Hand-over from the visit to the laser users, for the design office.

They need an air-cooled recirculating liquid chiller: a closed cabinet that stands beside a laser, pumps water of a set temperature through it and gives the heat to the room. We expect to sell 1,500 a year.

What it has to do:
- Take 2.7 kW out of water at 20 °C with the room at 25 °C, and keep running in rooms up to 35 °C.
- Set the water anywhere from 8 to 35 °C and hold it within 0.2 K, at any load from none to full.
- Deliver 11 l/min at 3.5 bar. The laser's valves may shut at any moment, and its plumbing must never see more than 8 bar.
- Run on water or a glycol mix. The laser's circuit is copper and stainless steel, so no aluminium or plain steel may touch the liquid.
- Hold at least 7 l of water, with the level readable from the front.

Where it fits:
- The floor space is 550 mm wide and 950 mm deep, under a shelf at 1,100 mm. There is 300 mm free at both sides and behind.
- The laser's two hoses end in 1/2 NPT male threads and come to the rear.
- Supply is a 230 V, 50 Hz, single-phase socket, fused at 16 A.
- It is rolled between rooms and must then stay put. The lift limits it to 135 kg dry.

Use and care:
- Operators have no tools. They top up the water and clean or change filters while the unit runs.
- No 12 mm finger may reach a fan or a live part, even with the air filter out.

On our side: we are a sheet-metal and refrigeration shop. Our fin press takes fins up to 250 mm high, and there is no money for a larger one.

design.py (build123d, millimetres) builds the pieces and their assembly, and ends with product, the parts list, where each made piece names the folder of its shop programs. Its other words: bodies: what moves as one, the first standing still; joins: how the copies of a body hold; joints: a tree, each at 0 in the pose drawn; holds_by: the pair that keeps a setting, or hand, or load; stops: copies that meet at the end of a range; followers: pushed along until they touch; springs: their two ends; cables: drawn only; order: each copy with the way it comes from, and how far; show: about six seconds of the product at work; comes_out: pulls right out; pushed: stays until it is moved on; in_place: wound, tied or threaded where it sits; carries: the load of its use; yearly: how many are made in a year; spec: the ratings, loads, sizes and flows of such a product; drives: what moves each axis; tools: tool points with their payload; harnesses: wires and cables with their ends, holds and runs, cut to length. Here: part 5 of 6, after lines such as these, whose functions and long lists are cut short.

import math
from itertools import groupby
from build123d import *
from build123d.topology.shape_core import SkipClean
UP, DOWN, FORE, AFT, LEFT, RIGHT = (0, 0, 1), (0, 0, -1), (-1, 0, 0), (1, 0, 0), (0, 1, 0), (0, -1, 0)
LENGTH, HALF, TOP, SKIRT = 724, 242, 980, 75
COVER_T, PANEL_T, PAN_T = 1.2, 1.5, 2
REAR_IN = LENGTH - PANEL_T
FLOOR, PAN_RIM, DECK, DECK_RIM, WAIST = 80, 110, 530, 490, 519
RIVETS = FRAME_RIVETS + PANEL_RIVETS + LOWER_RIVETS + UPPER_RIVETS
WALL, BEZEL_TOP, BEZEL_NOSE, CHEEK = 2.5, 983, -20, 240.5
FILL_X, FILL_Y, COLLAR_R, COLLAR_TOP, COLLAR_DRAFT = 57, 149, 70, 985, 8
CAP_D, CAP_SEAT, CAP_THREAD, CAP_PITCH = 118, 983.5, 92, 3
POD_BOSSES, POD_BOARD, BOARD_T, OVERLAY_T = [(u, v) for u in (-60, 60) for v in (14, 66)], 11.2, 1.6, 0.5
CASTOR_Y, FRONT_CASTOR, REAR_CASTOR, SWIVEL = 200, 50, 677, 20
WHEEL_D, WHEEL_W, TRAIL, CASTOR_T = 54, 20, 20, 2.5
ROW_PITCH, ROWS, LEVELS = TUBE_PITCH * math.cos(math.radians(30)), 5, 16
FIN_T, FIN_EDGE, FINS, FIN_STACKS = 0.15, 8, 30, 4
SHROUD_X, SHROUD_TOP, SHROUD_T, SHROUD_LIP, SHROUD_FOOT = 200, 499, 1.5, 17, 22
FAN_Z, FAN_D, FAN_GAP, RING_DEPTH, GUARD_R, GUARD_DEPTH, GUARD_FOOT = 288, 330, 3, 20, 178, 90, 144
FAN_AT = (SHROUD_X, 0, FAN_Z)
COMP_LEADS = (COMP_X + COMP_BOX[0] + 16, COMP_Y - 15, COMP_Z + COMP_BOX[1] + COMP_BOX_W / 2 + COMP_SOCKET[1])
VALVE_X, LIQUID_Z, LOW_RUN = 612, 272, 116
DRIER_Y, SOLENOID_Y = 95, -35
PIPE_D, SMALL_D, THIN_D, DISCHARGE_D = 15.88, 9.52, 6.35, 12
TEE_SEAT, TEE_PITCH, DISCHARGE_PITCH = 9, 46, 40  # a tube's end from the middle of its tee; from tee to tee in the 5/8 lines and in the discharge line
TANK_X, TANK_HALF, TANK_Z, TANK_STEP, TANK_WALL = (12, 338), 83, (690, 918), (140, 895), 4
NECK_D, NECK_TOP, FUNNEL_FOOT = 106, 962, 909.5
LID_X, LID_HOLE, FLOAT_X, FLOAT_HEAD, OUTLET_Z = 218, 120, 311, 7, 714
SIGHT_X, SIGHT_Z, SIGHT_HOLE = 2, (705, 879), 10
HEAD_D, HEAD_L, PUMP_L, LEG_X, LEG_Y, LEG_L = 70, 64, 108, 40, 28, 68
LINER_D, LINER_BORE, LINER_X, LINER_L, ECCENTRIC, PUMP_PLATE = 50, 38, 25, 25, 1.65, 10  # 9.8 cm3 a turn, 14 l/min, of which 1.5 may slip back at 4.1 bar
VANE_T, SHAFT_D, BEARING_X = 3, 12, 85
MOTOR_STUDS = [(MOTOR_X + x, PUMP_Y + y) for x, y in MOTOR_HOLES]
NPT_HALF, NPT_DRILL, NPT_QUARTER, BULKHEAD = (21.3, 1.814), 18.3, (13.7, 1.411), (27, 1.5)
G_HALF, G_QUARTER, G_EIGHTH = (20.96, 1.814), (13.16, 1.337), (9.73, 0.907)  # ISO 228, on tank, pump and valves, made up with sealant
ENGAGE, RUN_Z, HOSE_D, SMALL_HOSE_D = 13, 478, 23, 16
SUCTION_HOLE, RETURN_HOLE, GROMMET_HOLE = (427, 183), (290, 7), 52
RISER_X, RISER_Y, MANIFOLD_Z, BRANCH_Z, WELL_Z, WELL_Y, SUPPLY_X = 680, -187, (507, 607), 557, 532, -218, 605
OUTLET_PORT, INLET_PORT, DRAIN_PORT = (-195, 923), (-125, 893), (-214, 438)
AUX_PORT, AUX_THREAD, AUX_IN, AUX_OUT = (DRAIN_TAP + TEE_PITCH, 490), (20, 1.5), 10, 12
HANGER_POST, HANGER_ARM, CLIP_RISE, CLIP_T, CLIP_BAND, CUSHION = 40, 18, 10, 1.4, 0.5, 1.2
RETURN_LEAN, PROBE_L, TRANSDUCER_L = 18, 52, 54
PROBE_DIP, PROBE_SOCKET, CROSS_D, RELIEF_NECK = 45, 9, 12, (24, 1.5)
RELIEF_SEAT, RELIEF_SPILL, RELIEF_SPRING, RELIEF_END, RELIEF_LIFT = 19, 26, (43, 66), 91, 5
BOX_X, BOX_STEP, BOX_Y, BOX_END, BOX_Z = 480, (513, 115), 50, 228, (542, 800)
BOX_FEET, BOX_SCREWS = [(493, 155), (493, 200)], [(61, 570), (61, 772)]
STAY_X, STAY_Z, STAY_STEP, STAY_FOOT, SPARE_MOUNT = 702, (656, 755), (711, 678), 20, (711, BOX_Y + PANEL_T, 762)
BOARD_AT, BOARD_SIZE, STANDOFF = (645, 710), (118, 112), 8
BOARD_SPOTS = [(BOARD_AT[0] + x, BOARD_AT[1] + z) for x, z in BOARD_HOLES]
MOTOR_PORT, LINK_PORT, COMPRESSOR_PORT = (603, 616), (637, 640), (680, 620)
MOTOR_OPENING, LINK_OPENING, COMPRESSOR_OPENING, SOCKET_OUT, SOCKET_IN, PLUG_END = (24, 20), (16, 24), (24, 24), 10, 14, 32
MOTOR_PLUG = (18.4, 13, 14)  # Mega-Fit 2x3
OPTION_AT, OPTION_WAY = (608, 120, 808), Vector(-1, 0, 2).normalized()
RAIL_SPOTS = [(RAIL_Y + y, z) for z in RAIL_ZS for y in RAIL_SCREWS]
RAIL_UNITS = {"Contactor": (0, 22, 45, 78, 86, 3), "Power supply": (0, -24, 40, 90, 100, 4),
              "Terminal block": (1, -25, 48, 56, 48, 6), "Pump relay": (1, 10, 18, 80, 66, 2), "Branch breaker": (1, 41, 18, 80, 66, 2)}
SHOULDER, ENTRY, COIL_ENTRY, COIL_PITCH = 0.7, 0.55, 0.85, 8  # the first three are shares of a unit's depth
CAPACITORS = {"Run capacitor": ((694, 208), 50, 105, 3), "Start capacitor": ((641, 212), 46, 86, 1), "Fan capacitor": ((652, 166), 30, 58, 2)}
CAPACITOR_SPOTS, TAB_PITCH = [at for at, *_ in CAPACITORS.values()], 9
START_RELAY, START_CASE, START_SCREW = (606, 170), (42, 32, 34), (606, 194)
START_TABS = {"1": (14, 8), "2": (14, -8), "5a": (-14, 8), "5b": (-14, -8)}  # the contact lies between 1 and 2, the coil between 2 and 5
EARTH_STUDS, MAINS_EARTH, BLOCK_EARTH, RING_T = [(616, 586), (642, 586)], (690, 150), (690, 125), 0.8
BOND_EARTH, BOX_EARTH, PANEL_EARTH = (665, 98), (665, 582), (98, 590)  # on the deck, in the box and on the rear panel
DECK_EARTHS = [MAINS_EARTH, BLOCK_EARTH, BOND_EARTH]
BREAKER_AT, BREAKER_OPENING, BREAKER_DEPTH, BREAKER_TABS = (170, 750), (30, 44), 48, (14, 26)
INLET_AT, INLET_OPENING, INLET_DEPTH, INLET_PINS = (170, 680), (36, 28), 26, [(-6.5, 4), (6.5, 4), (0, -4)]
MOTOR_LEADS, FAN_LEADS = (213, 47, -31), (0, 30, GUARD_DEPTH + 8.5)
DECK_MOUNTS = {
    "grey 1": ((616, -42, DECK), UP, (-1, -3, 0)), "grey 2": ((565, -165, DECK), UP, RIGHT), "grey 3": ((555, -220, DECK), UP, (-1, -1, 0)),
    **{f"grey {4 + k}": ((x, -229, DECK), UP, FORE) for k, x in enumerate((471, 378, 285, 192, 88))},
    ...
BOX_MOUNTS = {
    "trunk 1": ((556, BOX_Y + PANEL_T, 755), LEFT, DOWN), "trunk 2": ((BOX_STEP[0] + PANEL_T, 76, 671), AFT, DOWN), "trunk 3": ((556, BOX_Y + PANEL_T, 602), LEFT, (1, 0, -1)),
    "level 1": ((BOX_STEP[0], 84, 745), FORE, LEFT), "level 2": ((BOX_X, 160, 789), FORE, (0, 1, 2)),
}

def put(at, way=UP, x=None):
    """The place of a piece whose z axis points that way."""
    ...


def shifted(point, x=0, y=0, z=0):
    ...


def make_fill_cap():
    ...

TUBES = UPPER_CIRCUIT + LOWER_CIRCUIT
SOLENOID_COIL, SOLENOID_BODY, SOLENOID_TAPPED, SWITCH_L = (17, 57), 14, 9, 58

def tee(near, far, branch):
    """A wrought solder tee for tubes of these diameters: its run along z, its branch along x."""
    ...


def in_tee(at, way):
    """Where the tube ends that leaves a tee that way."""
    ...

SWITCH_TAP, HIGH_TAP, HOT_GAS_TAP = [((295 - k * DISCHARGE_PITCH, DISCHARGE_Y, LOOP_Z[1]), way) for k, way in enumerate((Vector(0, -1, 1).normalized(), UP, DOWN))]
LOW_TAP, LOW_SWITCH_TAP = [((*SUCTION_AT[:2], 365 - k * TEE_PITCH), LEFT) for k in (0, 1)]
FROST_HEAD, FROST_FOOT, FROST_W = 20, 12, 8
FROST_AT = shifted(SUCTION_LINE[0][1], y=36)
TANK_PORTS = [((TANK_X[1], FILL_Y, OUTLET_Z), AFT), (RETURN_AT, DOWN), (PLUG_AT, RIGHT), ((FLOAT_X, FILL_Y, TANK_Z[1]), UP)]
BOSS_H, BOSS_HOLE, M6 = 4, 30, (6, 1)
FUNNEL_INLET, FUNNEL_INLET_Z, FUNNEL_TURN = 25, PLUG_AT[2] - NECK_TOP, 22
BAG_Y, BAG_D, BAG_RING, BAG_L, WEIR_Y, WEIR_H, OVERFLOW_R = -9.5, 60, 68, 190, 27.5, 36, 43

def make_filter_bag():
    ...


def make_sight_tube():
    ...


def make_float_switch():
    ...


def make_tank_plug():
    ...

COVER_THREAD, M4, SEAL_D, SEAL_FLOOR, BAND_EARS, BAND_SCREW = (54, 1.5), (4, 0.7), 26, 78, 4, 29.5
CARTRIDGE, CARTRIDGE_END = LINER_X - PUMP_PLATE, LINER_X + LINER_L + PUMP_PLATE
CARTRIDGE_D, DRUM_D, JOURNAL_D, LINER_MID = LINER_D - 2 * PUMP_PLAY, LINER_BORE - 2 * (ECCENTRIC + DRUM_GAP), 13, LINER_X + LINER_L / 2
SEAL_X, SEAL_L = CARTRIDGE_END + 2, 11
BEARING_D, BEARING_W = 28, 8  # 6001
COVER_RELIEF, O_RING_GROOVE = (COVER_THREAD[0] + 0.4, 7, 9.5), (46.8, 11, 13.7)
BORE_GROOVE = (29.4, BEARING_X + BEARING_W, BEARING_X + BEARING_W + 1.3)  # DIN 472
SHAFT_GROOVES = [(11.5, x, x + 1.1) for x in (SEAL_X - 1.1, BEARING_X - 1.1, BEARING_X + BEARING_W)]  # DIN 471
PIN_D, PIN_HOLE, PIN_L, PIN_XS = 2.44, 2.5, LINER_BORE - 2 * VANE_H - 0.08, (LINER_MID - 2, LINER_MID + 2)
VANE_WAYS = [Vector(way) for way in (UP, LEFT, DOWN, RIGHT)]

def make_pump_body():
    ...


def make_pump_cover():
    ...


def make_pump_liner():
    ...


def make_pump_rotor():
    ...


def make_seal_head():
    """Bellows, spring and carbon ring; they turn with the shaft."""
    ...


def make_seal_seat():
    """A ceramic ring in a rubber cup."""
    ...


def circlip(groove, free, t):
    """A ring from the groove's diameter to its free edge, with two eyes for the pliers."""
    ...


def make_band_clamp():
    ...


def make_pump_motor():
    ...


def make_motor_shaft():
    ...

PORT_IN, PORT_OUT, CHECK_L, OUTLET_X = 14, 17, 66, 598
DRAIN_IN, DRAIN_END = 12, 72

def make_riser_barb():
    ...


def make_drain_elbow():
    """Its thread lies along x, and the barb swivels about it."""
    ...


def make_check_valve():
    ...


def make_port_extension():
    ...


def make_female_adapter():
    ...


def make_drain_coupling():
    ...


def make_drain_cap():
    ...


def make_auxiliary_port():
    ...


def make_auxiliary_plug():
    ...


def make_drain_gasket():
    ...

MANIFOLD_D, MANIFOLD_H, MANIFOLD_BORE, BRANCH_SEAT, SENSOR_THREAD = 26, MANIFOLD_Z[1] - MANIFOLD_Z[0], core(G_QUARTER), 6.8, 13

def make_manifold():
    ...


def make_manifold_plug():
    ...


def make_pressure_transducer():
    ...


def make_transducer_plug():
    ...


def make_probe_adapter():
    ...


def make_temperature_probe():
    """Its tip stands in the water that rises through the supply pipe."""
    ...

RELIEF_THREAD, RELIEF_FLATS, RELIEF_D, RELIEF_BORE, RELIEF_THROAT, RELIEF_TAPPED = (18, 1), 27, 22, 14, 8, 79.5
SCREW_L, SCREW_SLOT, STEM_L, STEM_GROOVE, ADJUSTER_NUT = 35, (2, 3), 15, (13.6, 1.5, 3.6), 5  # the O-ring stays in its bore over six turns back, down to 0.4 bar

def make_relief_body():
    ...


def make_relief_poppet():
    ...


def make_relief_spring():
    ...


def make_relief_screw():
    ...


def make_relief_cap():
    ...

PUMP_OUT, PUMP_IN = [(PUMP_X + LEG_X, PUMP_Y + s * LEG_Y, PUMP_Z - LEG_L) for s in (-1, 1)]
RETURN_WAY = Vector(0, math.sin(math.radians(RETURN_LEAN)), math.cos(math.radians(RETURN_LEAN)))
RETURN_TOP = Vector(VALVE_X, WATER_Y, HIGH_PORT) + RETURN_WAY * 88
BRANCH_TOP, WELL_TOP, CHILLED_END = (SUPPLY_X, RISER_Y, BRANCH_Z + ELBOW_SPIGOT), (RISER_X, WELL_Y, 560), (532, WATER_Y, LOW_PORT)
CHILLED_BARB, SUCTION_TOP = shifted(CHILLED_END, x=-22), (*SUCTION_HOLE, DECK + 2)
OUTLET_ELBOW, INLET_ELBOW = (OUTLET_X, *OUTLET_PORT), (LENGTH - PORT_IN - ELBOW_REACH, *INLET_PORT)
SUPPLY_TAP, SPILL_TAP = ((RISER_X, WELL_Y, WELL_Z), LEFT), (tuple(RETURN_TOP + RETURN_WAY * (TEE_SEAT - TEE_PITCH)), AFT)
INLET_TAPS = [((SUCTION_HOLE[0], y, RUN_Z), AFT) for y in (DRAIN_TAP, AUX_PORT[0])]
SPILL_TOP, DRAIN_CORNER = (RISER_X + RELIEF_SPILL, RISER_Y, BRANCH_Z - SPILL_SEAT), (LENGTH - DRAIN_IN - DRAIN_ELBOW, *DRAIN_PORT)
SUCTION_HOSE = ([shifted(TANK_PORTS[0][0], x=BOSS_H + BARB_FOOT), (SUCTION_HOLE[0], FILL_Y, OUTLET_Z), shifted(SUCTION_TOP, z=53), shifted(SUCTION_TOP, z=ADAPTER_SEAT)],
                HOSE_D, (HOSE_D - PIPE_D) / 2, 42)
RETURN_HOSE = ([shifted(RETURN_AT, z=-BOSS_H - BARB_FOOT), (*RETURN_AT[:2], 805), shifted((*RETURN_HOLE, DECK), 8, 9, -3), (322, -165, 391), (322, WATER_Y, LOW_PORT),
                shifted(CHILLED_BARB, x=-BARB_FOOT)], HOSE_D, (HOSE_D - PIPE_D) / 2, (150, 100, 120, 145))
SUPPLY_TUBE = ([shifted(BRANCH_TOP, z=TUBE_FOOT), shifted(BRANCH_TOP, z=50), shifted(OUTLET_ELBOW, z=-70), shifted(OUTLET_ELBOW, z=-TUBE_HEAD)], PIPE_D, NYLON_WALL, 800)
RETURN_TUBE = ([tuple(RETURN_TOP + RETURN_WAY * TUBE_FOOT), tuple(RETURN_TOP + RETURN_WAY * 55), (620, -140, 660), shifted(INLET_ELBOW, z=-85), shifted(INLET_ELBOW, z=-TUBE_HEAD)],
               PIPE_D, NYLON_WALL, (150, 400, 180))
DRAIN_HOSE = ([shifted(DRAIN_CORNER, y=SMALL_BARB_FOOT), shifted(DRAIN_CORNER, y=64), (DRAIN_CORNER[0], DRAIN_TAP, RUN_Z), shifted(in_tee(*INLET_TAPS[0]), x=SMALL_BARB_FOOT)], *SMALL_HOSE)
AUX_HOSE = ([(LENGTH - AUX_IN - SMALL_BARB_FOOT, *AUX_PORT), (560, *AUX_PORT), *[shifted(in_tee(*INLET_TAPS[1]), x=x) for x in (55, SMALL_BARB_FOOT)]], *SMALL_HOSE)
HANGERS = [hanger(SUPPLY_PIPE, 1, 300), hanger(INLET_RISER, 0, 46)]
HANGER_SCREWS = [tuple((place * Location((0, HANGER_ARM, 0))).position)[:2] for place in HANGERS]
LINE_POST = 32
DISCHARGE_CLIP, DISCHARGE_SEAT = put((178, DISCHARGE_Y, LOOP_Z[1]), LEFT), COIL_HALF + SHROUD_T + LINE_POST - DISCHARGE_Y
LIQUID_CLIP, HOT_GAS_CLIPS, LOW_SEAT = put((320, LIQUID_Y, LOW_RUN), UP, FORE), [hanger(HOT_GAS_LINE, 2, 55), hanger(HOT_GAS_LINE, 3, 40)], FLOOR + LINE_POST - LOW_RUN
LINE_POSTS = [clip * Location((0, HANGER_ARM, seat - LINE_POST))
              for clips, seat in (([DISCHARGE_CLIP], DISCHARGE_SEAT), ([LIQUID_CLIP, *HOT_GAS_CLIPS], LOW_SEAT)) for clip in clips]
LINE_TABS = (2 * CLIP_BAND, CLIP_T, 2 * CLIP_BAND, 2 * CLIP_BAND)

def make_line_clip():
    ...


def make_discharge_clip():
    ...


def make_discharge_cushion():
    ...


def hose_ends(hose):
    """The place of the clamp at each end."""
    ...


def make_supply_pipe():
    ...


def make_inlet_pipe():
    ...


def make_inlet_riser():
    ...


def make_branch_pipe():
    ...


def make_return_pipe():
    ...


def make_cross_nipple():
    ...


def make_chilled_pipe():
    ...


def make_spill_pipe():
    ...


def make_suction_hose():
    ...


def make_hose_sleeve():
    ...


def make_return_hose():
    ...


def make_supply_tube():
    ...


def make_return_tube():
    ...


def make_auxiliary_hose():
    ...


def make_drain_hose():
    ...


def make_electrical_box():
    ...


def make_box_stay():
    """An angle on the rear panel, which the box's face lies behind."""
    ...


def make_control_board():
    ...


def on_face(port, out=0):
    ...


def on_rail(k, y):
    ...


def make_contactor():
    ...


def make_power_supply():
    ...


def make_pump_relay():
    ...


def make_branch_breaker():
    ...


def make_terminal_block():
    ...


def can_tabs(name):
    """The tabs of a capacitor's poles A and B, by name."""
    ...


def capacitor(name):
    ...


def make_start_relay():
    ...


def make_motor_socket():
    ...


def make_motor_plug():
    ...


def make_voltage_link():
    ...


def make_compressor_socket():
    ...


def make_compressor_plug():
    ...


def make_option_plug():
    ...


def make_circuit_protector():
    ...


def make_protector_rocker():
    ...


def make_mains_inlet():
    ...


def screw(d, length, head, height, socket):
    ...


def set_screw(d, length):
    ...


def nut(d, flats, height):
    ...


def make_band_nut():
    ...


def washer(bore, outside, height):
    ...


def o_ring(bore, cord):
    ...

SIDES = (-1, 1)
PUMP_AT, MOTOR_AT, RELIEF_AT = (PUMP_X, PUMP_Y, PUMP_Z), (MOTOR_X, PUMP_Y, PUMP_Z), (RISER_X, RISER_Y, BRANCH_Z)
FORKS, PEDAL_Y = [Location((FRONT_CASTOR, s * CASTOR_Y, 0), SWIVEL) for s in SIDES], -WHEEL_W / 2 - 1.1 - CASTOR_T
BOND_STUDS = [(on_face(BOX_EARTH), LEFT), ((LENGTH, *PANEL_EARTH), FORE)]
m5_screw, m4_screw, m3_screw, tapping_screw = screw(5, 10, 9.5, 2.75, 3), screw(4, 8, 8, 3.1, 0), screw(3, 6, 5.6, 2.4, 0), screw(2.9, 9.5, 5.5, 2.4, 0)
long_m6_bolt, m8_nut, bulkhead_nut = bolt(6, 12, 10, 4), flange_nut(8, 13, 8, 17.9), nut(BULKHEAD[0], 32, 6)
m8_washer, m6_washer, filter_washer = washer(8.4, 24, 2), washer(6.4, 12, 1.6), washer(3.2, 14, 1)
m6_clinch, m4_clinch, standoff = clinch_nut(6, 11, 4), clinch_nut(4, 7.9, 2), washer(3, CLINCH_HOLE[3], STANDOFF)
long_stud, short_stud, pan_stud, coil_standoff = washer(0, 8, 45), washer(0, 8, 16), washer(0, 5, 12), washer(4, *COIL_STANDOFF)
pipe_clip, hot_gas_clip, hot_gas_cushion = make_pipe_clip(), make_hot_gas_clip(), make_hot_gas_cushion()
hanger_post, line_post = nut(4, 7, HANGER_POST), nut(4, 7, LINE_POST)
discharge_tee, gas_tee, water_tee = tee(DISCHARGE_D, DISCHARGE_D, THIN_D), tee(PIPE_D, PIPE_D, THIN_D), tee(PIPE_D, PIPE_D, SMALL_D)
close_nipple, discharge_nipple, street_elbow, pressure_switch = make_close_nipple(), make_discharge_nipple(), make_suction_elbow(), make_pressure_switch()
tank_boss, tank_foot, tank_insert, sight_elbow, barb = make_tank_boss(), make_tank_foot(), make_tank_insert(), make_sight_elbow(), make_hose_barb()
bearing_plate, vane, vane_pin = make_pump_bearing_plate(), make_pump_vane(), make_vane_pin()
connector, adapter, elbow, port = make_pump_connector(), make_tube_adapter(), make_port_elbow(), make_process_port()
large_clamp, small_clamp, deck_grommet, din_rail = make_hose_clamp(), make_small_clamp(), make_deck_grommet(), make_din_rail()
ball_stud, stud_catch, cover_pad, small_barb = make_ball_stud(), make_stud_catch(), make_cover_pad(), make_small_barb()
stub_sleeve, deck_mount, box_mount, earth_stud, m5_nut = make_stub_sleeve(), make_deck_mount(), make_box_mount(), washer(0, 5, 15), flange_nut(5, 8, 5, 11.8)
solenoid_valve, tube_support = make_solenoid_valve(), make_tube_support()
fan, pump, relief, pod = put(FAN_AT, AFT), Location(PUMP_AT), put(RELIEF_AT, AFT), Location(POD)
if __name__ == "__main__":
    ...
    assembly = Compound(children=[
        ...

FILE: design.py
        Location((FILL_X, FILL_Y, FUNNEL_FOOT + WALL), FUNNEL_TURN) * Location((0, BAG_Y)) * make_filter_bag(),  # Filter bag-1
        Location((FILL_X, FILL_Y, CAP_SEAT)) * make_fill_cap(),  # Fill cap-1
        *[put((SIGHT_X, FILL_Y, z), way) * sight_elbow for z, way in zip(SIGHT_Z, (UP, DOWN))],  # Sight elbow
        Location((SIGHT_X, FILL_Y, SIGHT_Z[0])) * make_sight_tube(),  # Sight tube-1
        put(*TANK_PORTS[2]) * Location((0, 0, BOSS_H)) * make_tank_plug(),  # Tank plug-1
        put(*TANK_PORTS[3]) * Location((0, 0, BOSS_H)) * make_float_switch(),  # Float switch-1
        *[put(at, way) * Location((0, 0, BOSS_H)) * barb for at, way in TANK_PORTS[:2]],  # Hose barb
        put(CHILLED_BARB, FORE) * barb,  # Hose barb-3

        pump * make_pump_body(),  # Pump body-1
        pump * make_pump_cover(),  # Pump cover-1
        pump * put((sum(O_RING_GROOVE[1:]) / 2, 0, 0), AFT) * o_ring(46, 2),  # Cover seal-1
        pump * Location((LINER_X, 0, 0)) * make_pump_liner(),  # Pump liner-1
        *[pump * Location((x, 0, 0)) * bearing_plate for x in (LINER_X + LINER_L, CARTRIDGE)],  # Pump bearing plate
        pump * put((LEG_X, 0, 2.5 - LINER_D / 2 - 12), DOWN) * set_screw(4, 12),  # Liner screw-1
        pump * make_pump_rotor(),  # Pump rotor-1
        *[pump * put(Vector(LINER_MID, 0, 0) + way * (PIN_L / 2 + ECCENTRIC * way.Z), way) * vane for way in VANE_WAYS],  # Pump vane
        *[pump * put((x, 0, ECCENTRIC * way.Z), way) * vane_pin for x, way in zip(PIN_XS, VANE_WAYS)],  # Vane pin
        pump * put((SEAL_X, 0, 0), AFT) * make_seal_head(),  # Seal head-1
        pump * put((SEAL_X, 0, 0), AFT) * make_seal_seat(),  # Seal seat-1
        *[pump * put((x + 0.05, 0, 0), AFT) * circlip(d, 15.5, 1) for d, x, _ in SHAFT_GROOVES],  # Shaft circlip
        pump * put((BORE_GROOVE[1] + 0.05, 0, 0), AFT) * circlip(BORE_GROOVE[0], 24, 1.2),  # Bore circlip-1
        pump * put((BEARING_X, 0, 0), AFT) * washer(SHAFT_D, 17.1, BEARING_W),  # Bearing inner-1
        pump * put((BEARING_X, 0, 0), AFT) * washer(17.7, BEARING_D, BEARING_W),  # Bearing outer-1
        Location(MOTOR_AT) * make_band_clamp(),  # Band clamp-1
        put(shifted(MOTOR_AT, y=-BAND_EARS, z=BAND_SCREW), RIGHT) * screw(4, 16, 8, 3.1, 0),  # Band screw-1
        put(shifted(MOTOR_AT, y=BAND_EARS, z=BAND_SCREW), LEFT) * make_band_nut(),  # Band nut-1
        Location(MOTOR_AT) * make_pump_motor(),  # Pump motor-1
        Location(MOTOR_AT) * make_motor_shaft(),  # Motor shaft-1
        *[Location((x, y, DECK - PAN_T)) * short_stud for x, y in MOTOR_STUDS],  # Motor stud
        *[Location((x, y, DECK + 3)) * m8_washer for x, y in MOTOR_STUDS],  # Motor washer
        *[Location((x, y, DECK + 5)) * m8_nut for x, y in MOTOR_STUDS],  # Motor nut

        *[put(at, DOWN) * connector for at in (PUMP_OUT, PUMP_IN)],  # Pump connector
        Location() * make_supply_pipe(),  # Supply pipe-1
        Location() * make_inlet_pipe(),  # Inlet pipe-1
        Location() * make_inlet_riser(),  # Inlet riser-1
        Location(SUCTION_TOP) * make_riser_barb(),  # Riser barb-1
        *[put(at, LEFT, way) * water_tee for at, way in INLET_TAPS],  # Water tee
        put(SPILL_TAP[0], RETURN_WAY) * water_tee,  # Water tee-3
        *[put(in_tee(at, way), way) * close_nipple for (at, _), way in ((INLET_TAPS[0], LEFT), (SPILL_TAP, RETURN_WAY))],  # Close nipple
        Location() * make_spill_pipe(),  # Spill pipe-1
        DISCHARGE_CLIP * make_discharge_clip(),  # Discharge clip-1
        DISCHARGE_CLIP * make_discharge_cushion(),  # Discharge cushion-1
        LIQUID_CLIP * make_line_clip(),  # Line clip-1
        *[place * hot_gas_clip for place in HOT_GAS_CLIPS],  # Hot gas clip
        *[place * hot_gas_cushion for place in HOT_GAS_CLIPS],  # Hot gas cushion
        *[foot * line_post for foot in LINE_POSTS],  # Line post
        *[foot * put((0, 0, -t), DOWN) * m4_screw for foot, t in zip(LINE_POSTS, (SHROUD_T, PAN_T, PAN_T, PAN_T))],  # Line screw
        *[foot * Location((0, 0, LINE_POST + tab)) * m4_screw for foot, tab in zip(LINE_POSTS, LINE_TABS)],  # Line screw
        *[place * pipe_clip for place in HANGERS],  # Pipe clip
        *[Location((x, y, RUN_Z + CLIP_RISE)) * hanger_post for x, y in HANGER_SCREWS],  # Hanger post
        *[put((x, y, z), way) * m4_screw for z, way in ((DECK, UP), (RUN_Z + CLIP_RISE - CLIP_T, DOWN)) for x, y in HANGER_SCREWS],  # Hanger screw
        Location((RISER_X, RISER_Y, MANIFOLD_Z[0])) * make_manifold(),  # Manifold-1
        put(shifted(RELIEF_AT, x=-BRANCH_SEAT), FORE) * make_branch_pipe(),  # Branch pipe-1
        put((SUPPLY_X, RISER_Y, BRANCH_Z), AFT, UP) * street_elbow,  # Branch elbow-1
        Location((RISER_X, RISER_Y, MANIFOLD_Z[0])) * make_manifold_plug(),  # Manifold plug-1
        put(SUPPLY_TAP[0], UP, LEFT) * tee(PIPE_D, PIPE_D, CROSS_D),  # Supply tee-1
        put(in_tee(*SUPPLY_TAP), LEFT) * make_cross_nipple(),  # Cross nipple-1
        Location(WELL_TOP) * make_probe_adapter(),  # Probe adapter-1
        Location(WELL_TOP) * make_temperature_probe(),  # Temperature probe-1
        Location((RISER_X, RISER_Y, MANIFOLD_Z[1])) * make_pressure_transducer(),  # Pressure transducer-1
        Location((RISER_X, RISER_Y, MANIFOLD_Z[1])) * make_transducer_plug(),  # Transducer plug-1
        Location() * make_return_pipe(),  # Return pipe-1
        Location(BRANCH_TOP) * adapter,  # Tube adapter-1
        put(RETURN_TOP, RETURN_WAY) * adapter,  # Tube adapter-2
        put(CHILLED_END, AFT) * make_chilled_pipe(),  # Chilled pipe-1
        put(CHILLED_END, FORE) * make_female_adapter(),  # Female adapter-1
        *[put((LENGTH, *at), AFT) * port for at in (OUTLET_PORT, INLET_PORT)],  # Process port
        *[put((REAR_IN, *at), FORE) * bulkhead_nut for at in (OUTLET_PORT, INLET_PORT, DRAIN_PORT)],  # Bulkhead nut
        put((LENGTH - PORT_IN, *OUTLET_PORT), FORE) * make_check_valve(),  # Check valve-1
        put((LENGTH - PORT_IN - CHECK_L, *OUTLET_PORT), FORE) * make_port_extension(),  # Port extension-1
        *[put(at, DOWN) * elbow for at in (OUTLET_ELBOW, INLET_ELBOW)],  # Port elbow
        put((LENGTH, *DRAIN_PORT), AFT) * make_drain_coupling(),  # Drain coupling-1
        put((LENGTH + DRAIN_END, *DRAIN_PORT), AFT) * make_drain_gasket(),  # Drain gasket-1
        put((LENGTH + DRAIN_END, *DRAIN_PORT), AFT) * make_drain_cap(),  # Drain cap-1
        put((LENGTH, *AUX_PORT), AFT) * make_auxiliary_port(),  # Auxiliary port-1
        put((REAR_IN, *AUX_PORT), FORE) * nut(AUX_THREAD[0], 24, 5),  # Auxiliary nut-1
        put((LENGTH + AUX_OUT, *AUX_PORT), AFT) * make_auxiliary_plug(),  # Auxiliary plug-1

        put((LENGTH, RISER_Y, BRANCH_Z), AFT) * washer(25, 44, 4),  # Relief washer-1
        put((LENGTH + 4, RISER_Y, BRANCH_Z), AFT) * nut(RELIEF_NECK[0], 30, 6),  # Relief nut-1
        relief * make_relief_body(),  # Relief body-1
        relief * Location((0, 0, RELIEF_SEAT)) * make_relief_poppet(),  # Relief poppet-1
        relief * Location((0, 0, RELIEF_SPRING[0])) * make_relief_spring(),  # Relief spring-1
        relief * Location((0, 0, RELIEF_SPRING[1])) * make_relief_screw(),  # Relief screw-1
        relief * Location((0, 0, RELIEF_SPRING[1] + sum(STEM_GROOVE[1:]) / 2)) * o_ring(13, 1.5),  # Stem seal-1
        relief * Location((0, 0, RELIEF_END)) * nut(RELIEF_THREAD[0], 24, ADJUSTER_NUT),  # Adjuster nut-1
        relief * Location((0, 0, RELIEF_END + ADJUSTER_NUT)) * make_relief_cap(),  # Relief cap-1
        *[put(in_tee(at, way), way) * small_barb for at, way in INLET_TAPS],  # Small barb
        put(DRAIN_CORNER, LEFT) * make_drain_elbow(),  # Drain elbow-1
        *[Location((x, y, DECK)) * deck_grommet for x, y in (SUCTION_HOLE, RETURN_HOLE)],  # Deck grommet
        Location() * make_suction_hose(),  # Suction hose-1
        Location() * make_hose_sleeve(),  # Hose sleeve-1
        Location() * make_return_hose(),  # Return hose-1
        Location() * make_supply_tube(),  # Supply tube-1
        Location() * make_return_tube(),  # Return tube-1
        *[place * tube_support for tube in (SUPPLY_TUBE, RETURN_TUBE) for place in hose_ends(tube)],  # Tube support
        Location() * make_drain_hose(),  # Drain hose-1
        Location() * make_auxiliary_hose(),  # Auxiliary hose-1
        *[place * large_clamp for hose in (SUCTION_HOSE, RETURN_HOSE) for place in hose_ends(hose)],  # Hose clamp
        *[place * small_clamp for hose in (DRAIN_HOSE, AUX_HOSE) for place in hose_ends(hose)],  # Small clamp

        Location() * make_electrical_box(),  # Electrical box-1
        Location() * make_box_stay(),  # Box stay-1
        *[put((x, y, DECK - PAN_T), DOWN) * m4_screw for x, y in BOX_FEET],  # Box screw
        *[put((LENGTH, y, z), AFT) * m4_screw for y, z in BOX_SCREWS],  # Box screw
        *[put((x, BOX_Y, z), LEFT) * standoff for x, z in BOARD_SPOTS],  # Standoff
        put(on_face(BOARD_AT, -STANDOFF), LEFT, FORE) * make_control_board(),  # Control board-1
        *[put(on_face(spot, -STANDOFF - BOARD_T), LEFT) * m3_screw for spot in BOARD_SPOTS],  # Board screw
        put(on_face(MOTOR_PORT), RIGHT) * make_motor_socket(),  # Motor socket-1
        put(on_face(MOTOR_PORT), RIGHT) * make_motor_plug(),  # Motor plug-1
        put(on_face(LINK_PORT), RIGHT) * make_voltage_link(),  # Voltage link-1
        put(on_face(COMPRESSOR_PORT), RIGHT) * make_compressor_socket(),  # Compressor socket-1
        put(on_face(COMPRESSOR_PORT), RIGHT) * make_compressor_plug(),  # Compressor plug-1
        put(OPTION_AT, OPTION_WAY, Vector(LEFT).cross(OPTION_WAY)) * make_option_plug(),  # Option plug-1
        *[put(on_face(spot, -PANEL_T), RIGHT) * earth_stud for spot in EARTH_STUDS],  # Earth stud
        *[Location((x, y, DECK - PAN_T)) * earth_stud for x, y in DECK_EARTHS],  # Earth stud
        *[put(at, way) * earth_stud for at, way in BOND_STUDS],  # Earth stud
        *[put(on_face(spot, rings), RIGHT) * m5_nut for spot, rings in zip(EARTH_STUDS, (2 * RING_T, 0))],  # Earth nut
        *[Location((*spot, DECK + rings * RING_T)) * m5_nut for spot, rings in zip(DECK_EARTHS, (1, 1, 2))],  # Earth nut
        *[put(at, way) * Location((0, 0, PANEL_T + RING_T)) * m5_nut for at, way in BOND_STUDS],  # Earth nut
        *[on_rail(k, 0) * din_rail for k in (0, 1)],  # DIN rail
        *[put((BOX_X, y, z), FORE) * m4_clinch for y, z in RAIL_SPOTS],  # Rail nut
        *[put((BOX_X + PANEL_T + 1, y, z), AFT) * m4_screw for y, z in RAIL_SPOTS],  # Rail screw
        on_rail(*RAIL_UNITS["Contactor"][:2]) * make_contactor(),  # Contactor-1
        on_rail(*RAIL_UNITS["Power supply"][:2]) * make_power_supply(),  # Power supply-1
        on_rail(*RAIL_UNITS["Pump relay"][:2]) * make_pump_relay(),  # Pump relay-1
        on_rail(*RAIL_UNITS["Branch breaker"][:2]) * make_branch_breaker(),  # Branch breaker-1
        on_rail(*RAIL_UNITS["Terminal block"][:2]) * make_terminal_block(),  # Terminal block-1
        *[put(*place) * deck_mount for place in DECK_MOUNTS.values()],  # Deck mount
        *[put(*place) * box_mount for place in (*BOX_MOUNTS.values(), (SPARE_MOUNT, LEFT))],  # Box mount
        Location((*CAPACITOR_SPOTS[0], DECK)) * capacitor("Run capacitor"),  # Run capacitor-1
        Location((*CAPACITOR_SPOTS[1], DECK)) * capacitor("Start capacitor"),  # Start capacitor-1
        Location((*CAPACITOR_SPOTS[2], DECK)) * capacitor("Fan capacitor"),  # Fan capacitor-1
        *[put((x, y, DECK - PAN_T), DOWN) * m8_nut for x, y in CAPACITOR_SPOTS],  # Capacitor nut
        Location((*START_RELAY, DECK)) * make_start_relay(),  # Start relay-1
        Location((*START_SCREW, DECK + PANEL_T)) * m4_screw,  # Relay screw-1
        put((*START_SCREW, DECK - PAN_T), DOWN) * m4_clinch,  # Deck nut-1
        put((LENGTH, *BREAKER_AT), AFT) * make_circuit_protector(),  # Circuit protector-1
        put((LENGTH, *BREAKER_AT), AFT) * make_protector_rocker(),  # Protector rocker-1
        put((LENGTH, *INLET_AT), AFT) * make_mains_inlet(),  # Mains inlet-1
    ])


# ---------------------------------------------------------------- wiring

def end(piece, by, at, out, **more):
    return {"on": piece if piece[-1].isdigit() else f"{piece}-1", "by": by, "at": at, "out": out, **more}


def end_of(piece, by, out, **pins):
    """An end whose wires stand at named points."""
    return end(piece, by, [sum(values) / len(pins) for values in zip(*pins.values())], out, pins=pins)


def clamps(unit, out, **numbers):
    """Screw clamps in the top or bottom row of a unit on a rail, counted from the right."""
    k, y, width, height, depth, count = RAIL_UNITS[unit]
    first = shifted(tuple(on_rail(k, y).position), depth * ENTRY, (width / count - width) / 2, out[2] * height / 2)
    return end_of(unit, "ferrule", out, **{pin: shifted(first, y=(n - 1) * width / count) for pin, n in numbers.items()})


def coil(unit):
    k, y, _, height, depth, _ = RAIL_UNITS[unit]
    middle = shifted(tuple(on_rail(k, y).position), x=depth * COIL_ENTRY, z=height / 4)
    return end_of(unit, "ferrule", UP, A1=shifted(middle, y=-COIL_PITCH / 2), A2=shifted(middle, y=COIL_PITCH / 2))


def top_tabs(piece, at, height, spots, pins):
    return end_of(piece, "spade 6.3", UP, **{pin: shifted((*at, DECK + height), *spots[pin]) for pin in pins})


def on_can(name, *pins):
    at, _, height, _ = CAPACITORS[name]
    return top_tabs(name, at, height, can_tabs(name), pins)


def on_start_relay(*pins):
    return top_tabs("Start relay", START_RELAY, START_CASE[2], START_TABS, pins)


def rear_tabs(piece, at, depth, **pins):
    return end_of(piece, "spade 6.3", FORE, **{pin: (LENGTH - depth, at[0] + y, at[1] + z) for pin, (y, z) in pins.items()})


def protector_tabs(row):
    y, z = BREAKER_TABS[0] / 2, row * BREAKER_TABS[1] / 2
    return rear_tabs("Circuit protector", BREAKER_AT, BREAKER_DEPTH, N=(-y, z), L=(y, z))


def socket_back(piece, port, pins, pitch, rows=2):
    """Crimped contacts, pushed into the back of a panel socket."""
    spots = GridLocations(pitch, pitch, len(pins) // rows, rows)
    contacts = {pin: shifted(on_face(port, -SOCKET_IN), x=spot.position.X, z=spot.position.Y) for pin, spot in zip(pins, spots)}
    return {**end_of(piece, "lead", LEFT, **contacts), "fitted_in_place": True}


def ties(d, *names):
    """Ties round a bundle of diameter d, at the mounts of these names."""
    mounts = {name: (f"{piece}-{k + 1}", *place) for piece, places in (("Deck mount", DECK_MOUNTS), ("Box mount", BOX_MOUNTS)) for k, (name, place) in enumerate(places.items())}
    return {name: {"tie": copy, "at": Vector(foot) + Vector(way) * (4.2 + d / 2), "along": along} for name, (copy, foot, way, along) in mounts.items() if name in names}


def fork(at, along):
    return {"at": at, "along": along}


def covered(cover, *via):
    return {"via": via, "cover": cover}


def dressed(*via):
    return {"via": via, "dressed": True}


def harness(name, ends, runs, holds=None, after="Compressor plug-1", **conductors):
    return {"name": name, "after": after, "ends": ends, "holds": holds or {}, "runs": runs, **conductors}


def line_pair(start, finish, size, amps, nets=("L", "N")):
    return [[net, f"{start}.{pin}", f"{finish}.{pin}", f"{size} mm2 {colour}", amps] for net, pin, colour in zip(nets, "LN", ("brown", "blue"))]


MAINS_A, COMPRESSOR_A, RUN_A, START_A, FAN_A, PUMP_A = 11, 7.5, 6, 4, 0.6, 2.4
ON_BENCH, ON_DECK = "Terminal block-1", "Box screw-1"  # the rails are wired before the capacitors and the rear panel stand in the screwdriver's way
GREY_TIES = {f"grey {k + 1}": length for k, length in enumerate((137, 58, 87, 94, 94, 94, 105, 455))}

HARNESSES = [
    harness("Mains leads",
            {"inlet": rear_tabs("Mains inlet", INLET_AT, INLET_DEPTH, N=INLET_PINS[0], L=INLET_PINS[1]), "protector": protector_tabs(-1)},
            [["inlet", 90, (648, 170, 705), "protector"]],
            wires=line_pair("inlet", "protector", 2.5, MAINS_A, ("L in", "N in"))),
    harness("Supply leads",
            {"protector": protector_tabs(1), "block": clamps("Terminal block", DOWN, N=2, L=3)},
            [["protector", 280, (632, 150, 735), (632, 138, 580), "supply", 115, (525, 140, 545), "block"]], ties(6.2, "supply"),
            wires=line_pair("protector", "block", 2.5, MAINS_A)),
    harness("Inlet earth",
            {"inlet": rear_tabs("Mains inlet", INLET_AT, INLET_DEPTH, PE=INLET_PINS[2]), "stud": end("Earth stud-3", "ring M5", (*MAINS_EARTH, DECK), (-1, -1, 0), row=UP)},
            [["inlet", 180, (668, 160, 655), (664, 126, 560), "stud"]],
            wires=[["PE", "inlet.PE", "stud.1", "2.5 mm2 green-yellow"]]),
    harness("Block earth",
            {"stud": end("Earth stud-4", "ring M5", (*BLOCK_EARTH, DECK), FORE, row=UP), "block": clamps("Terminal block", DOWN, PE=1)},
            [["stud", 91, "earth", 115, (525, 130, 545), "block"]], ties(3.7, "earth"),
            wires=[["PE", "stud.1", "block.PE", "2.5 mm2 green-yellow"]]),
    harness("Box earth",
            {"deck": end("Earth stud-5", "ring M5", (*BOND_EARTH, DECK), RIGHT, row=UP), "box": end("Earth stud-6", "ring M5", on_face(BOX_EARTH, -PANEL_T), DOWN, row=LEFT)},
            [["deck", 86, "box"]], wires=[["PE", "deck.1", "box.1", "2.5 mm2 green-yellow"]]),
    harness("Panel earth",
            {"deck": end("Earth stud-5", "ring M5", (*BOND_EARTH, DECK + RING_T), AFT, row=UP), "panel": end("Earth stud-7", "ring M5", (REAR_IN, *PANEL_EARTH), DOWN, row=FORE)},
            [["deck", 102, "panel"]], wires=[["PE", "deck.1", "panel.1", "2.5 mm2 green-yellow"]]),
    harness("Power supply feed",
            {"block": clamps("Terminal block", UP, PE=1, N=2, L=3), "supply": clamps("Power supply", DOWN, PE=1, N=2, L=3)}, [["block", 52, "supply"]], after=ON_BENCH,
            wires=[*line_pair("block", "supply", 2.5, 0.2), ["PE", "block.PE", "supply.PE", "2.5 mm2 green-yellow"]]),
    harness("Contactor feed",
            {"block": clamps("Terminal block", UP, N=5, L=6), "contactor": clamps("Contactor", DOWN, N=1, L=2)}, [["block", 58, "contactor"]], after=ON_BENCH,
            wires=line_pair("block", "contactor", 2.5, COMPRESSOR_A)),
    harness("Breaker feed",
            {"block": clamps("Terminal block", DOWN, N=5, L=6), "breaker": clamps("Branch breaker", DOWN, L=1, N=2)}, [["block", 95, (500, 190, 546), "breaker"]], after=ON_BENCH,
            wires=line_pair("block", "breaker", 2.5, PUMP_A + FAN_A)),
    harness("Relay feed",
            {"breaker": clamps("Branch breaker", UP, L=1, N=2), "relay": clamps("Pump relay", UP, N=1, L=2)}, [["breaker", 58, (518, 198, 680), "relay"]], after=ON_BENCH,
            wires=line_pair("breaker", "relay", 1.5, PUMP_A + FAN_A, ("L 6A", "N 6A"))),
    harness("Box harness",
            {"contactor": clamps("Contactor", UP, N=1, L=2), "relay": clamps("Pump relay", DOWN, N=1, L=2), "block": clamps("Terminal block", UP, PE=4),
             "motors": socket_back("Motor socket", MOTOR_PORT, "142536", 5.7), "link": socket_back("Voltage link", LINK_PORT, "123456", 6.35, rows=3),
             "compressor": socket_back("Compressor socket", COMPRESSOR_PORT, "1234", 7),
             **{name: {**spades, "after": "Relay screw-1"}
                for name, spades in (("run", on_can("Run capacitor", "A1", "A2", "B1")), ("fan", on_can("Fan capacitor", "A1", "A2", "B1")), ("start", on_start_relay("5a", "5b")))}},
            [["contactor", 190, (515, 165, 805), (530, 110, 805), "trunk 1", 61, "rail", 38, "trunk 2", 85, "trunk 3", 55, "first", 57, "second", 75, "compressor"],
             ["block", 130, (496, 140, 668), (525, 120, 700), "rail"], ["relay", 145, (540, 180, 548), (565, 130, 565), "first"],
             ["first", 51, "motors"], ["first", 105, (590, 140, 612), "start"], ["second", 65, "link"], ["second", 100, (650, 145, 635), "fan"], ["second", 195, (655, 135, 650), (668, 200, 685), "run"]],
            {**ties(6.2, "trunk 1"), **ties(7.6, "trunk 2", "trunk 3"), "rail": fork((535, 76, 705), (-1, 0, -2)), "first": fork((585, 98, 590), (2, 1, 1)), "second": fork((635, 110, 605), AFT)},
            after=ON_DECK,
            wires=[["L1", "contactor.L", "start.5a", "2.5 mm2 brown", COMPRESSOR_A], ["L1", "start.5b", "compressor.1", "2.5 mm2 brown", COMPRESSOR_A],
                   ["N1", "contactor.N", "run.A1", "2.5 mm2 blue", COMPRESSOR_A], ["N1", "run.A2", "compressor.2", "2.5 mm2 blue", RUN_A],
                   ["START", "run.B1", "compressor.3", "2.5 mm2 black", START_A], ["PE", "block.PE", "compressor.4", "2.5 mm2 green-yellow"],
                   ["L2", "relay.L", "link.1", "1.5 mm2 brown", PUMP_A + FAN_A], ["L2", "link.2", "motors.1", "1.5 mm2 brown", PUMP_A], ["L2", "link.3", "motors.3", "1.5 mm2 brown", FAN_A],
                   ["N2", "relay.N", "link.4", "1.5 mm2 blue", PUMP_A + FAN_A], ["N2", "link.5", "motors.4", "1.5 mm2 blue", PUMP_A], ["N2", "link.6", "fan.A1", "1.5 mm2 blue", FAN_A],
                   ["N2", "fan.A2", "motors.6", "1.5 mm2 blue", FAN_A], ["FAN START", "fan.B1", "motors.5", "1.5 mm2 black", 0.4]]),
    harness("Start leads",
            {"run": on_can("Run capacitor", "A3", "B3"), "start": on_can("Start capacitor", "A1", "B1"), "relay": on_start_relay("1", "2")},
            [["run", 90, (675, 220, 690), "over", 130, (618, 190, 640), "relay"], ["over", 55, "start"]], {"over": fork((643, 214, 680), (-2, -1, -1))}, after="Relay screw-1",
            wires=[["N1", "run.A3", "start.B1", "2.5 mm2 blue"], ["BOOST", "start.A1", "relay.1", "2.5 mm2 black"], ["START", "relay.2", "run.B3", "2.5 mm2 black"]]),
    harness("Option leads",
            {"board": {"board": "Control board-1", "ref": "J5"}, "option": end("Option plug", "lead", OPTION_AT, -OPTION_WAY, pitch=12)},
            [["board", 90, (628, 105, 765), "option"]],
            wires=[["+24V", "board.1", "option.1", "0.75 mm2 black", 0.4], ["REFILL", "board.2", "option.2", "0.75 mm2 black", 0.4]]),
    harness("Control leads",
            {"board": {"board": "Control board-1", "ref": "J1"}, "supply": clamps("Power supply", UP, plus=3, minus=4), "contactor": coil("Contactor"), "relay": coil("Pump relay")},
            [["board", 40, "low", 75, "high", 85, (555, 159, 805), "supply"], ["high", 90, (565, 190, 790), "contactor"], ["low", 140, (580, 175, 690), (552, 183, 660), "relay"]],
            {"low": fork((599, 120, 715), (0, 2, 1)), "high": fork((590, 155, 775), (-1, 1, 2))}, after=ON_BENCH,
            wires=[["VIN", "supply.plus", "board.1", "0.75 mm2 red", 1.5], ["GND", "supply.minus", "board.4", "0.75 mm2 black", 1.5],
                   ["COIL", "board.2", "contactor.A1", "0.5 mm2 orange", 0.13], ["COMPRESSOR", "board.5", "contactor.A2", "0.5 mm2 violet", 0.13],
                   ["+24V", "board.3", "relay.A1", "0.5 mm2 red", 0.02], ["PUMP", "board.6", "relay.A2", "0.5 mm2 grey", 0.02]]),
    harness("Motor harness",
            {"motors": end("Motor socket", "Mega-Fit 2x3", on_face(MOTOR_PORT, SOCKET_OUT + MOTOR_PLUG[2]), RIGHT, row=AFT, drawn="Motor plug-1"),
             "plug": end("Compressor socket", "M23 4", on_face(COMPRESSOR_PORT, PLUG_END), RIGHT, drawn="Compressor plug-1"),
             "pump earth": end("Earth stud-1", "ring M5", on_face(EARTH_STUDS[0]), (-3, 0, -1), row=RIGHT),
             "fan earth": end("Earth stud-1", "ring M5", on_face(EARTH_STUDS[0], RING_T), (-1, 0, -1), row=RIGHT),
             "pump": end("Pump motor", "screw", shifted(MOTOR_AT, *MOTOR_LEADS), AFT, pitch=3.2),
             "fan": end("Fan motor", "lead", (put(FAN_AT, AFT) * Location(FAN_LEADS)).position, UP, pitch=3.2, row=LEFT),
             "compressor": end("Compressor", "Mega-Fit 2x2", COMP_LEADS, UP, row=LEFT)},
            [["motors", 105, (565, 8, 590), "pump fork", 30, "pump 1", 72, "pump 2", 70, "pump"], ["pump earth", 80, "pump fork"],
             ["motors", 80, (630, 5, 600), "fan fork", 50, "mouth"], ["fan earth", 105, (620, 25, 552), "fan fork"], ["plug", 85, "mouth"],
             covered("conduit 13", "mouth", 75, "conduit 1", 245, (684, -158, 522), (655, -150, 488), (615, -118, 495), "conduit 2", 156, "conduit 3", 73, "tail"),
             covered("sleeve", "tail", 122, "compressor"), covered("sleeve", "tail", 110, "guard", 88, "fan")],
            {**ties(6.2, "pump 1", "pump 2"), **ties(18, "conduit 1", "conduit 2", "conduit 3"), "pump fork": fork((566, 0, 548), (0, -1, -1)), "fan fork": fork((660, 5, 582), (2, -1, -1)),
             "mouth": fork((686, -25, 560), (0, -3, -2)), "tail": fork((350, -30, 485), (-3, 1, -4)), "guard": {"tie": "Fan guard-1", "at": shifted(FAN_AT, GUARD_DEPTH + 8, 0, 116), "along": DOWN}},
            wires=[["L2", "motors.1", "pump.1", "1.5 mm2 black", PUMP_A], ["N2", "motors.4", "pump.2", "1.5 mm2 black", PUMP_A], ["PE", "pump earth.1", "pump.3", "1.5 mm2 green-yellow"],
                   ["L2", "motors.3", "fan.1", "1.5 mm2 black", FAN_A], ["N2", "motors.6", "fan.2", "1.5 mm2 black", FAN_A], ["FAN START", "motors.5", "fan.3", "1.5 mm2 black", 0.4],
                   ["PE", "fan earth.1", "fan.4", "1.5 mm2 green-yellow"],
                   ["L1", "plug.1", "compressor.1", "2.5 mm2 brown", COMPRESSOR_A], ["N1", "plug.2", "compressor.2", "2.5 mm2 blue", RUN_A], ["START", "plug.3", "compressor.3", "2.5 mm2 black", START_A],
                   ["PE", "plug.4", "compressor.4", "2.5 mm2 green-yellow"]]),
    harness("Sensor harness",
            {"board": {"board": "Control board-1", "ref": "J3"}, "driver": {"board": "Control board-1", "ref": "J4"},
             "float": end("Float switch", "lead", (FLOAT_X, FILL_Y, TANK_Z[1] + BOSS_H + FLOAT_HEAD), UP, pitch=1.8),
             "probe": end("Temperature probe", "lead", shifted(WELL_TOP, z=PROBE_L), UP, pitch=1.6),
             "pressure": end("Pressure transducer", "Superseal 3", (RISER_X, RISER_Y, MANIFOLD_Z[1] + TRANSDUCER_L), UP, drawn="Transducer plug-1"),
             "valve": end("Hot gas valve", "lead", (VALVE_X + 20, SOLENOID_Y, LOW_RUN + SOLENOID_COIL[1]), UP, pitch=2.5),
             "liquid": end("Liquid valve", "lead", (VALVE_X + 20, SOLENOID_Y, LIQUID_Z + SOLENOID_COIL[1]), UP, pitch=2.5),
             "frost": end("Suction sensor", "lead", shifted(FROST_AT, x=FROST_HEAD), AFT, pitch=2.5),
             **{name: end(switch, "lead", Vector(at) + Vector(way) * (TEE_SEAT + SWITCH_L), way, pitch=2.5)
                for name, switch, (at, way) in (("head", "Pressure switch", SWITCH_TAP), ("suction", "Low pressure switch", LOW_SWITCH_TAP))}},
            [["board", 35, "top", 90, "middle", 70, "sensors 1", 110, (655, -145, 528), "sensors 2", 33, "drop", 66, "sensors 3", 116, "sensors 4", 50, "left", 46, "sensors 5", 90, "sensors 6",
              165, (315, 165, 490), "head"],
             ["left", 305, (500, 205, 480), (510, 222, 380), "suction"], ["drop", 40, "down", 100, "coils", 230, (655, -45, 300), "valve"], ["down", 80, (665, -82, 450), "frost"],
             ["driver", 70, "top"], ["coils", 72, "liquid"],
             ["middle", 220, (665, -215, 640), "probe"], covered("sleeve", "middle", 210, (680, -165, 685), "pressure"),
             ["top", 275, (628, -15, 670), (598, 0, 735), (560, 30, 742), (505, 45, 745), "level 1", 120, (473, 112, 748), "level 2", 260, (377, 160, 865), (335, 150, 945), "float"]],
            {**ties(5.8, "sensors 1", "sensors 2"), **ties(3.7, "sensors 3", "sensors 4"), **ties(2.6, "sensors 5", "sensors 6", "level 1", "level 2"),
             "top": fork((664, -12, 650), (-1, -1, -1)), "middle": fork((662, -50, 575), (0, -1, -1)), "drop": fork((642, -70, 520), (-1, 2, 0)),
             "down": fork((650, -60, 485), DOWN), "coils": fork((648, -48, 390), DOWN), "left": fork((500, 98, 519), (-2, 1, 0))},
            wires=[["PROBE", "board.8", "probe.1", "AWG22 red", 0.001], ["GND", "board.15", "probe.2", "AWG22 white", 0.001],
                   ["+5V", "board.5", "pressure.1", "AWG22 red", 0.01], ["PRESSURE", "board.6", "pressure.2", "AWG22 white", 0.001], ["GND", "board.13", "pressure.3", "AWG22 black", 0.01],
                   ["LEVEL", "board.4", "float.1", "AWG22 red", 0.001], ["GND", "board.11", "float.2", "AWG22 red", 0.001],
                   ["+24V", "board.1", "valve.1", "AWG22 red", 0.4], ["VALVE", "board.9", "valve.2", "AWG22 white", 0.4],
                   ["+24V", "driver.1", "liquid.1", "AWG22 red", 0.4], ["LIQUID", "driver.2", "liquid.2", "AWG22 white", 0.4],
                   ["+24V", "board.2", "head.1", "AWG22 red", 0.13], ["HEAD", "board.10", "head.2", "AWG22 white", 0.13],
                   ["HEAD", "board.3", "suction.1", "AWG22 red", 0.13], ["COIL", "board.12", "suction.2", "AWG22 white", 0.13],
                   ["FROST", "board.7", "frost.1", "AWG22 red", 0.001], ["GND", "board.14", "frost.2", "AWG22 white", 0.001]]),
    harness("Display cable",
            {"control": {"board": "Control board-1", "ref": "J2"}, "display": {"board": "Display board-1", "ref": "J1"}},
            [["control", 270, (615, -25, 715), (630, -5, 590), *[step for span in GREY_TIES.items() for step in span], (25, -210, 590), (10, -190, 690), (60, -160, 850), "display"]], ties(4.8, *GREY_TIES),
            cables=[{"kind": "grey 4x0.14 screened cable", "d": 4.8, "from": "control", "to": "display",
                     "cores": [["+5V", "1", "1", "red", 0.2], ["GND", "5", "5", "black", 0.2], ["A", "3", "3", "white", 0.03], ["B", "8", "8", "green", 0.03]]}]),
]


# ---------------------------------------------------------------- product

def made(material, finish, *names, **more):
    return {name: {"folder": name.lower().replace(" ", "_"), "material": material, "finish": finish, **more} for name in names}


def bought(what, material, finish, *names, **more):
    return {name: {"bought": what, "material": material, "finish": finish, **more} for name in names}


def standard(what, *names, **more):
    return {name: {"bought": what, **more} for name in names}


def thread(is_male, size, start, end):
    start, end = [[0, 0, p] if isinstance(p, (int, float)) else list(p) for p in (start, end)]
    return {"male": is_male, "d": size[0], "pitch": size[1], "from": start, "to": end}


def male(size, start, end):
    return thread(True, size, start, end)


def female(size, start, end):
    return thread(False, size, start, end)


def copies(name, last, first=1):
    return [f"{name}-{k}" for k in range(first, last + 1)]


def fit(names, way=None, travel=60):
    names = [names] if isinstance(names, str) else names
    return {"put": names, "from": way, "travel": travel} if way else {"put": names}


def lead(name, *moves):
    return {"put": [name], "path": moves}


def group(name, *steps):
    return {"group": name, "steps": steps}


def rivets_at(spots, s):
    return [f"Rivet-{2 * RIVETS.index(spot) + SIDES.index(s) + 1}" for spot in spots]


def riveted(spots):
    return [fit(rivets_at(spots, s), (0, s, 0), 20) for s in SIDES]


def pushed_in(piece, mounts):
    ways = [way for _, way, _ in mounts.values()]
    return [fit([f"{piece}-{k + 1}" for k, own in enumerate(ways) if own == way], way, 260) for way in dict.fromkeys(ways)]


def hosed(hose, clamp, first):
    return [{"put": [hose], "in_place": "threaded"}, {"put": copies(clamp, first + 1, first), "in_place": "opened"}]


def hairpin_in(tube):
    return f"Hairpin-{TUBES.index(tube) // 2 + 1}"


def fins_on(tubes):
    halves = sorted({2 * k // LEVELS for _, k in tubes})
    return [stack for half in halves for stack in copies("Fin stack", 2 * FIN_STACKS)[half::2]]


def from_sides(names, lift):
    """Nuts that come in from right and left in turn, under what stands over their studs."""
    return [{"put": names[k::2], "path": [(0, 0, lift), (0, 200 * s, 0)]} for k, s in enumerate(SIDES)]


def chain(kind, *names):
    return [[a, b, kind] for a, b in zip(names, names[1:])]


GREY, SLATE, GALVANISED = "#b2b6b9 paint", "#464e5c plastic", ("galvanised steel DX51D", "zinc steel")
COPPER, BRASS, STAINLESS, MILKY = ("copper", "copper"), ("brass C360", "brass"), ("stainless steel 316", "stainless steel"), "#dcd9cf plastic"
NPT_MALE, G_MALE = male(NPT_HALF, 0, -ENGAGE), male(G_HALF, 0, -ENGAGE)
SWIVEL_CASTOR, RIGID_CASTOR = "swivel castor 54 x 20 with side brake, 70 kg", "rigid castor 54 x 20, 70 kg"
FAN_UNIT, MOTOR_UNIT = "axial fan 330 with external-rotor motor 230 V 130 W 1400 rpm, thermally protected", "induction motor NEMA 48Y 230 V 250 W 1425 rpm on a cradle base, thermally protected"
PROTECTOR = "two-pole rocker circuit breaker 250 V 16 A"
TAB_RIVETS = copies("Rivet", 2 * len(RIVETS) + 2, 2 * len(RIVETS) + 1)
DISCHARGE_ROW = ["Discharge line-1", "Discharge tee-1", "Discharge nipple-1", "Discharge tee-2", "Discharge nipple-2", "Bypass tee-1", "Discharge pipe-1", "Coil inlet tee-1"]
PANEL_SOCKETS = ["Motor socket-1", "Voltage link-1", "Compressor socket-1"]
CORNERS = [("right", 1, -CASTOR_Y), ("left", 2, CASTOR_Y)]
AXLES, AXLE_WAY = [(place * Location((TRAIL, 0, WHEEL_D / 2))).position for place in FORKS], Vector(LEFT).rotate(Axis.Z, SWIVEL)

product = {
    "name": "Recirculating liquid chiller",
    "yearly": 1500,
    "pieces": {
        **made(*GALVANISED, "Floor pan", "Compressor plate", "Deck", "Tank stand", "Stand leg", "Electrical box", "Left end plate", "Right end plate", "Drier bracket"),
        **made("steel DC01", "zinc steel", "Fan plate", "Fan ring"),
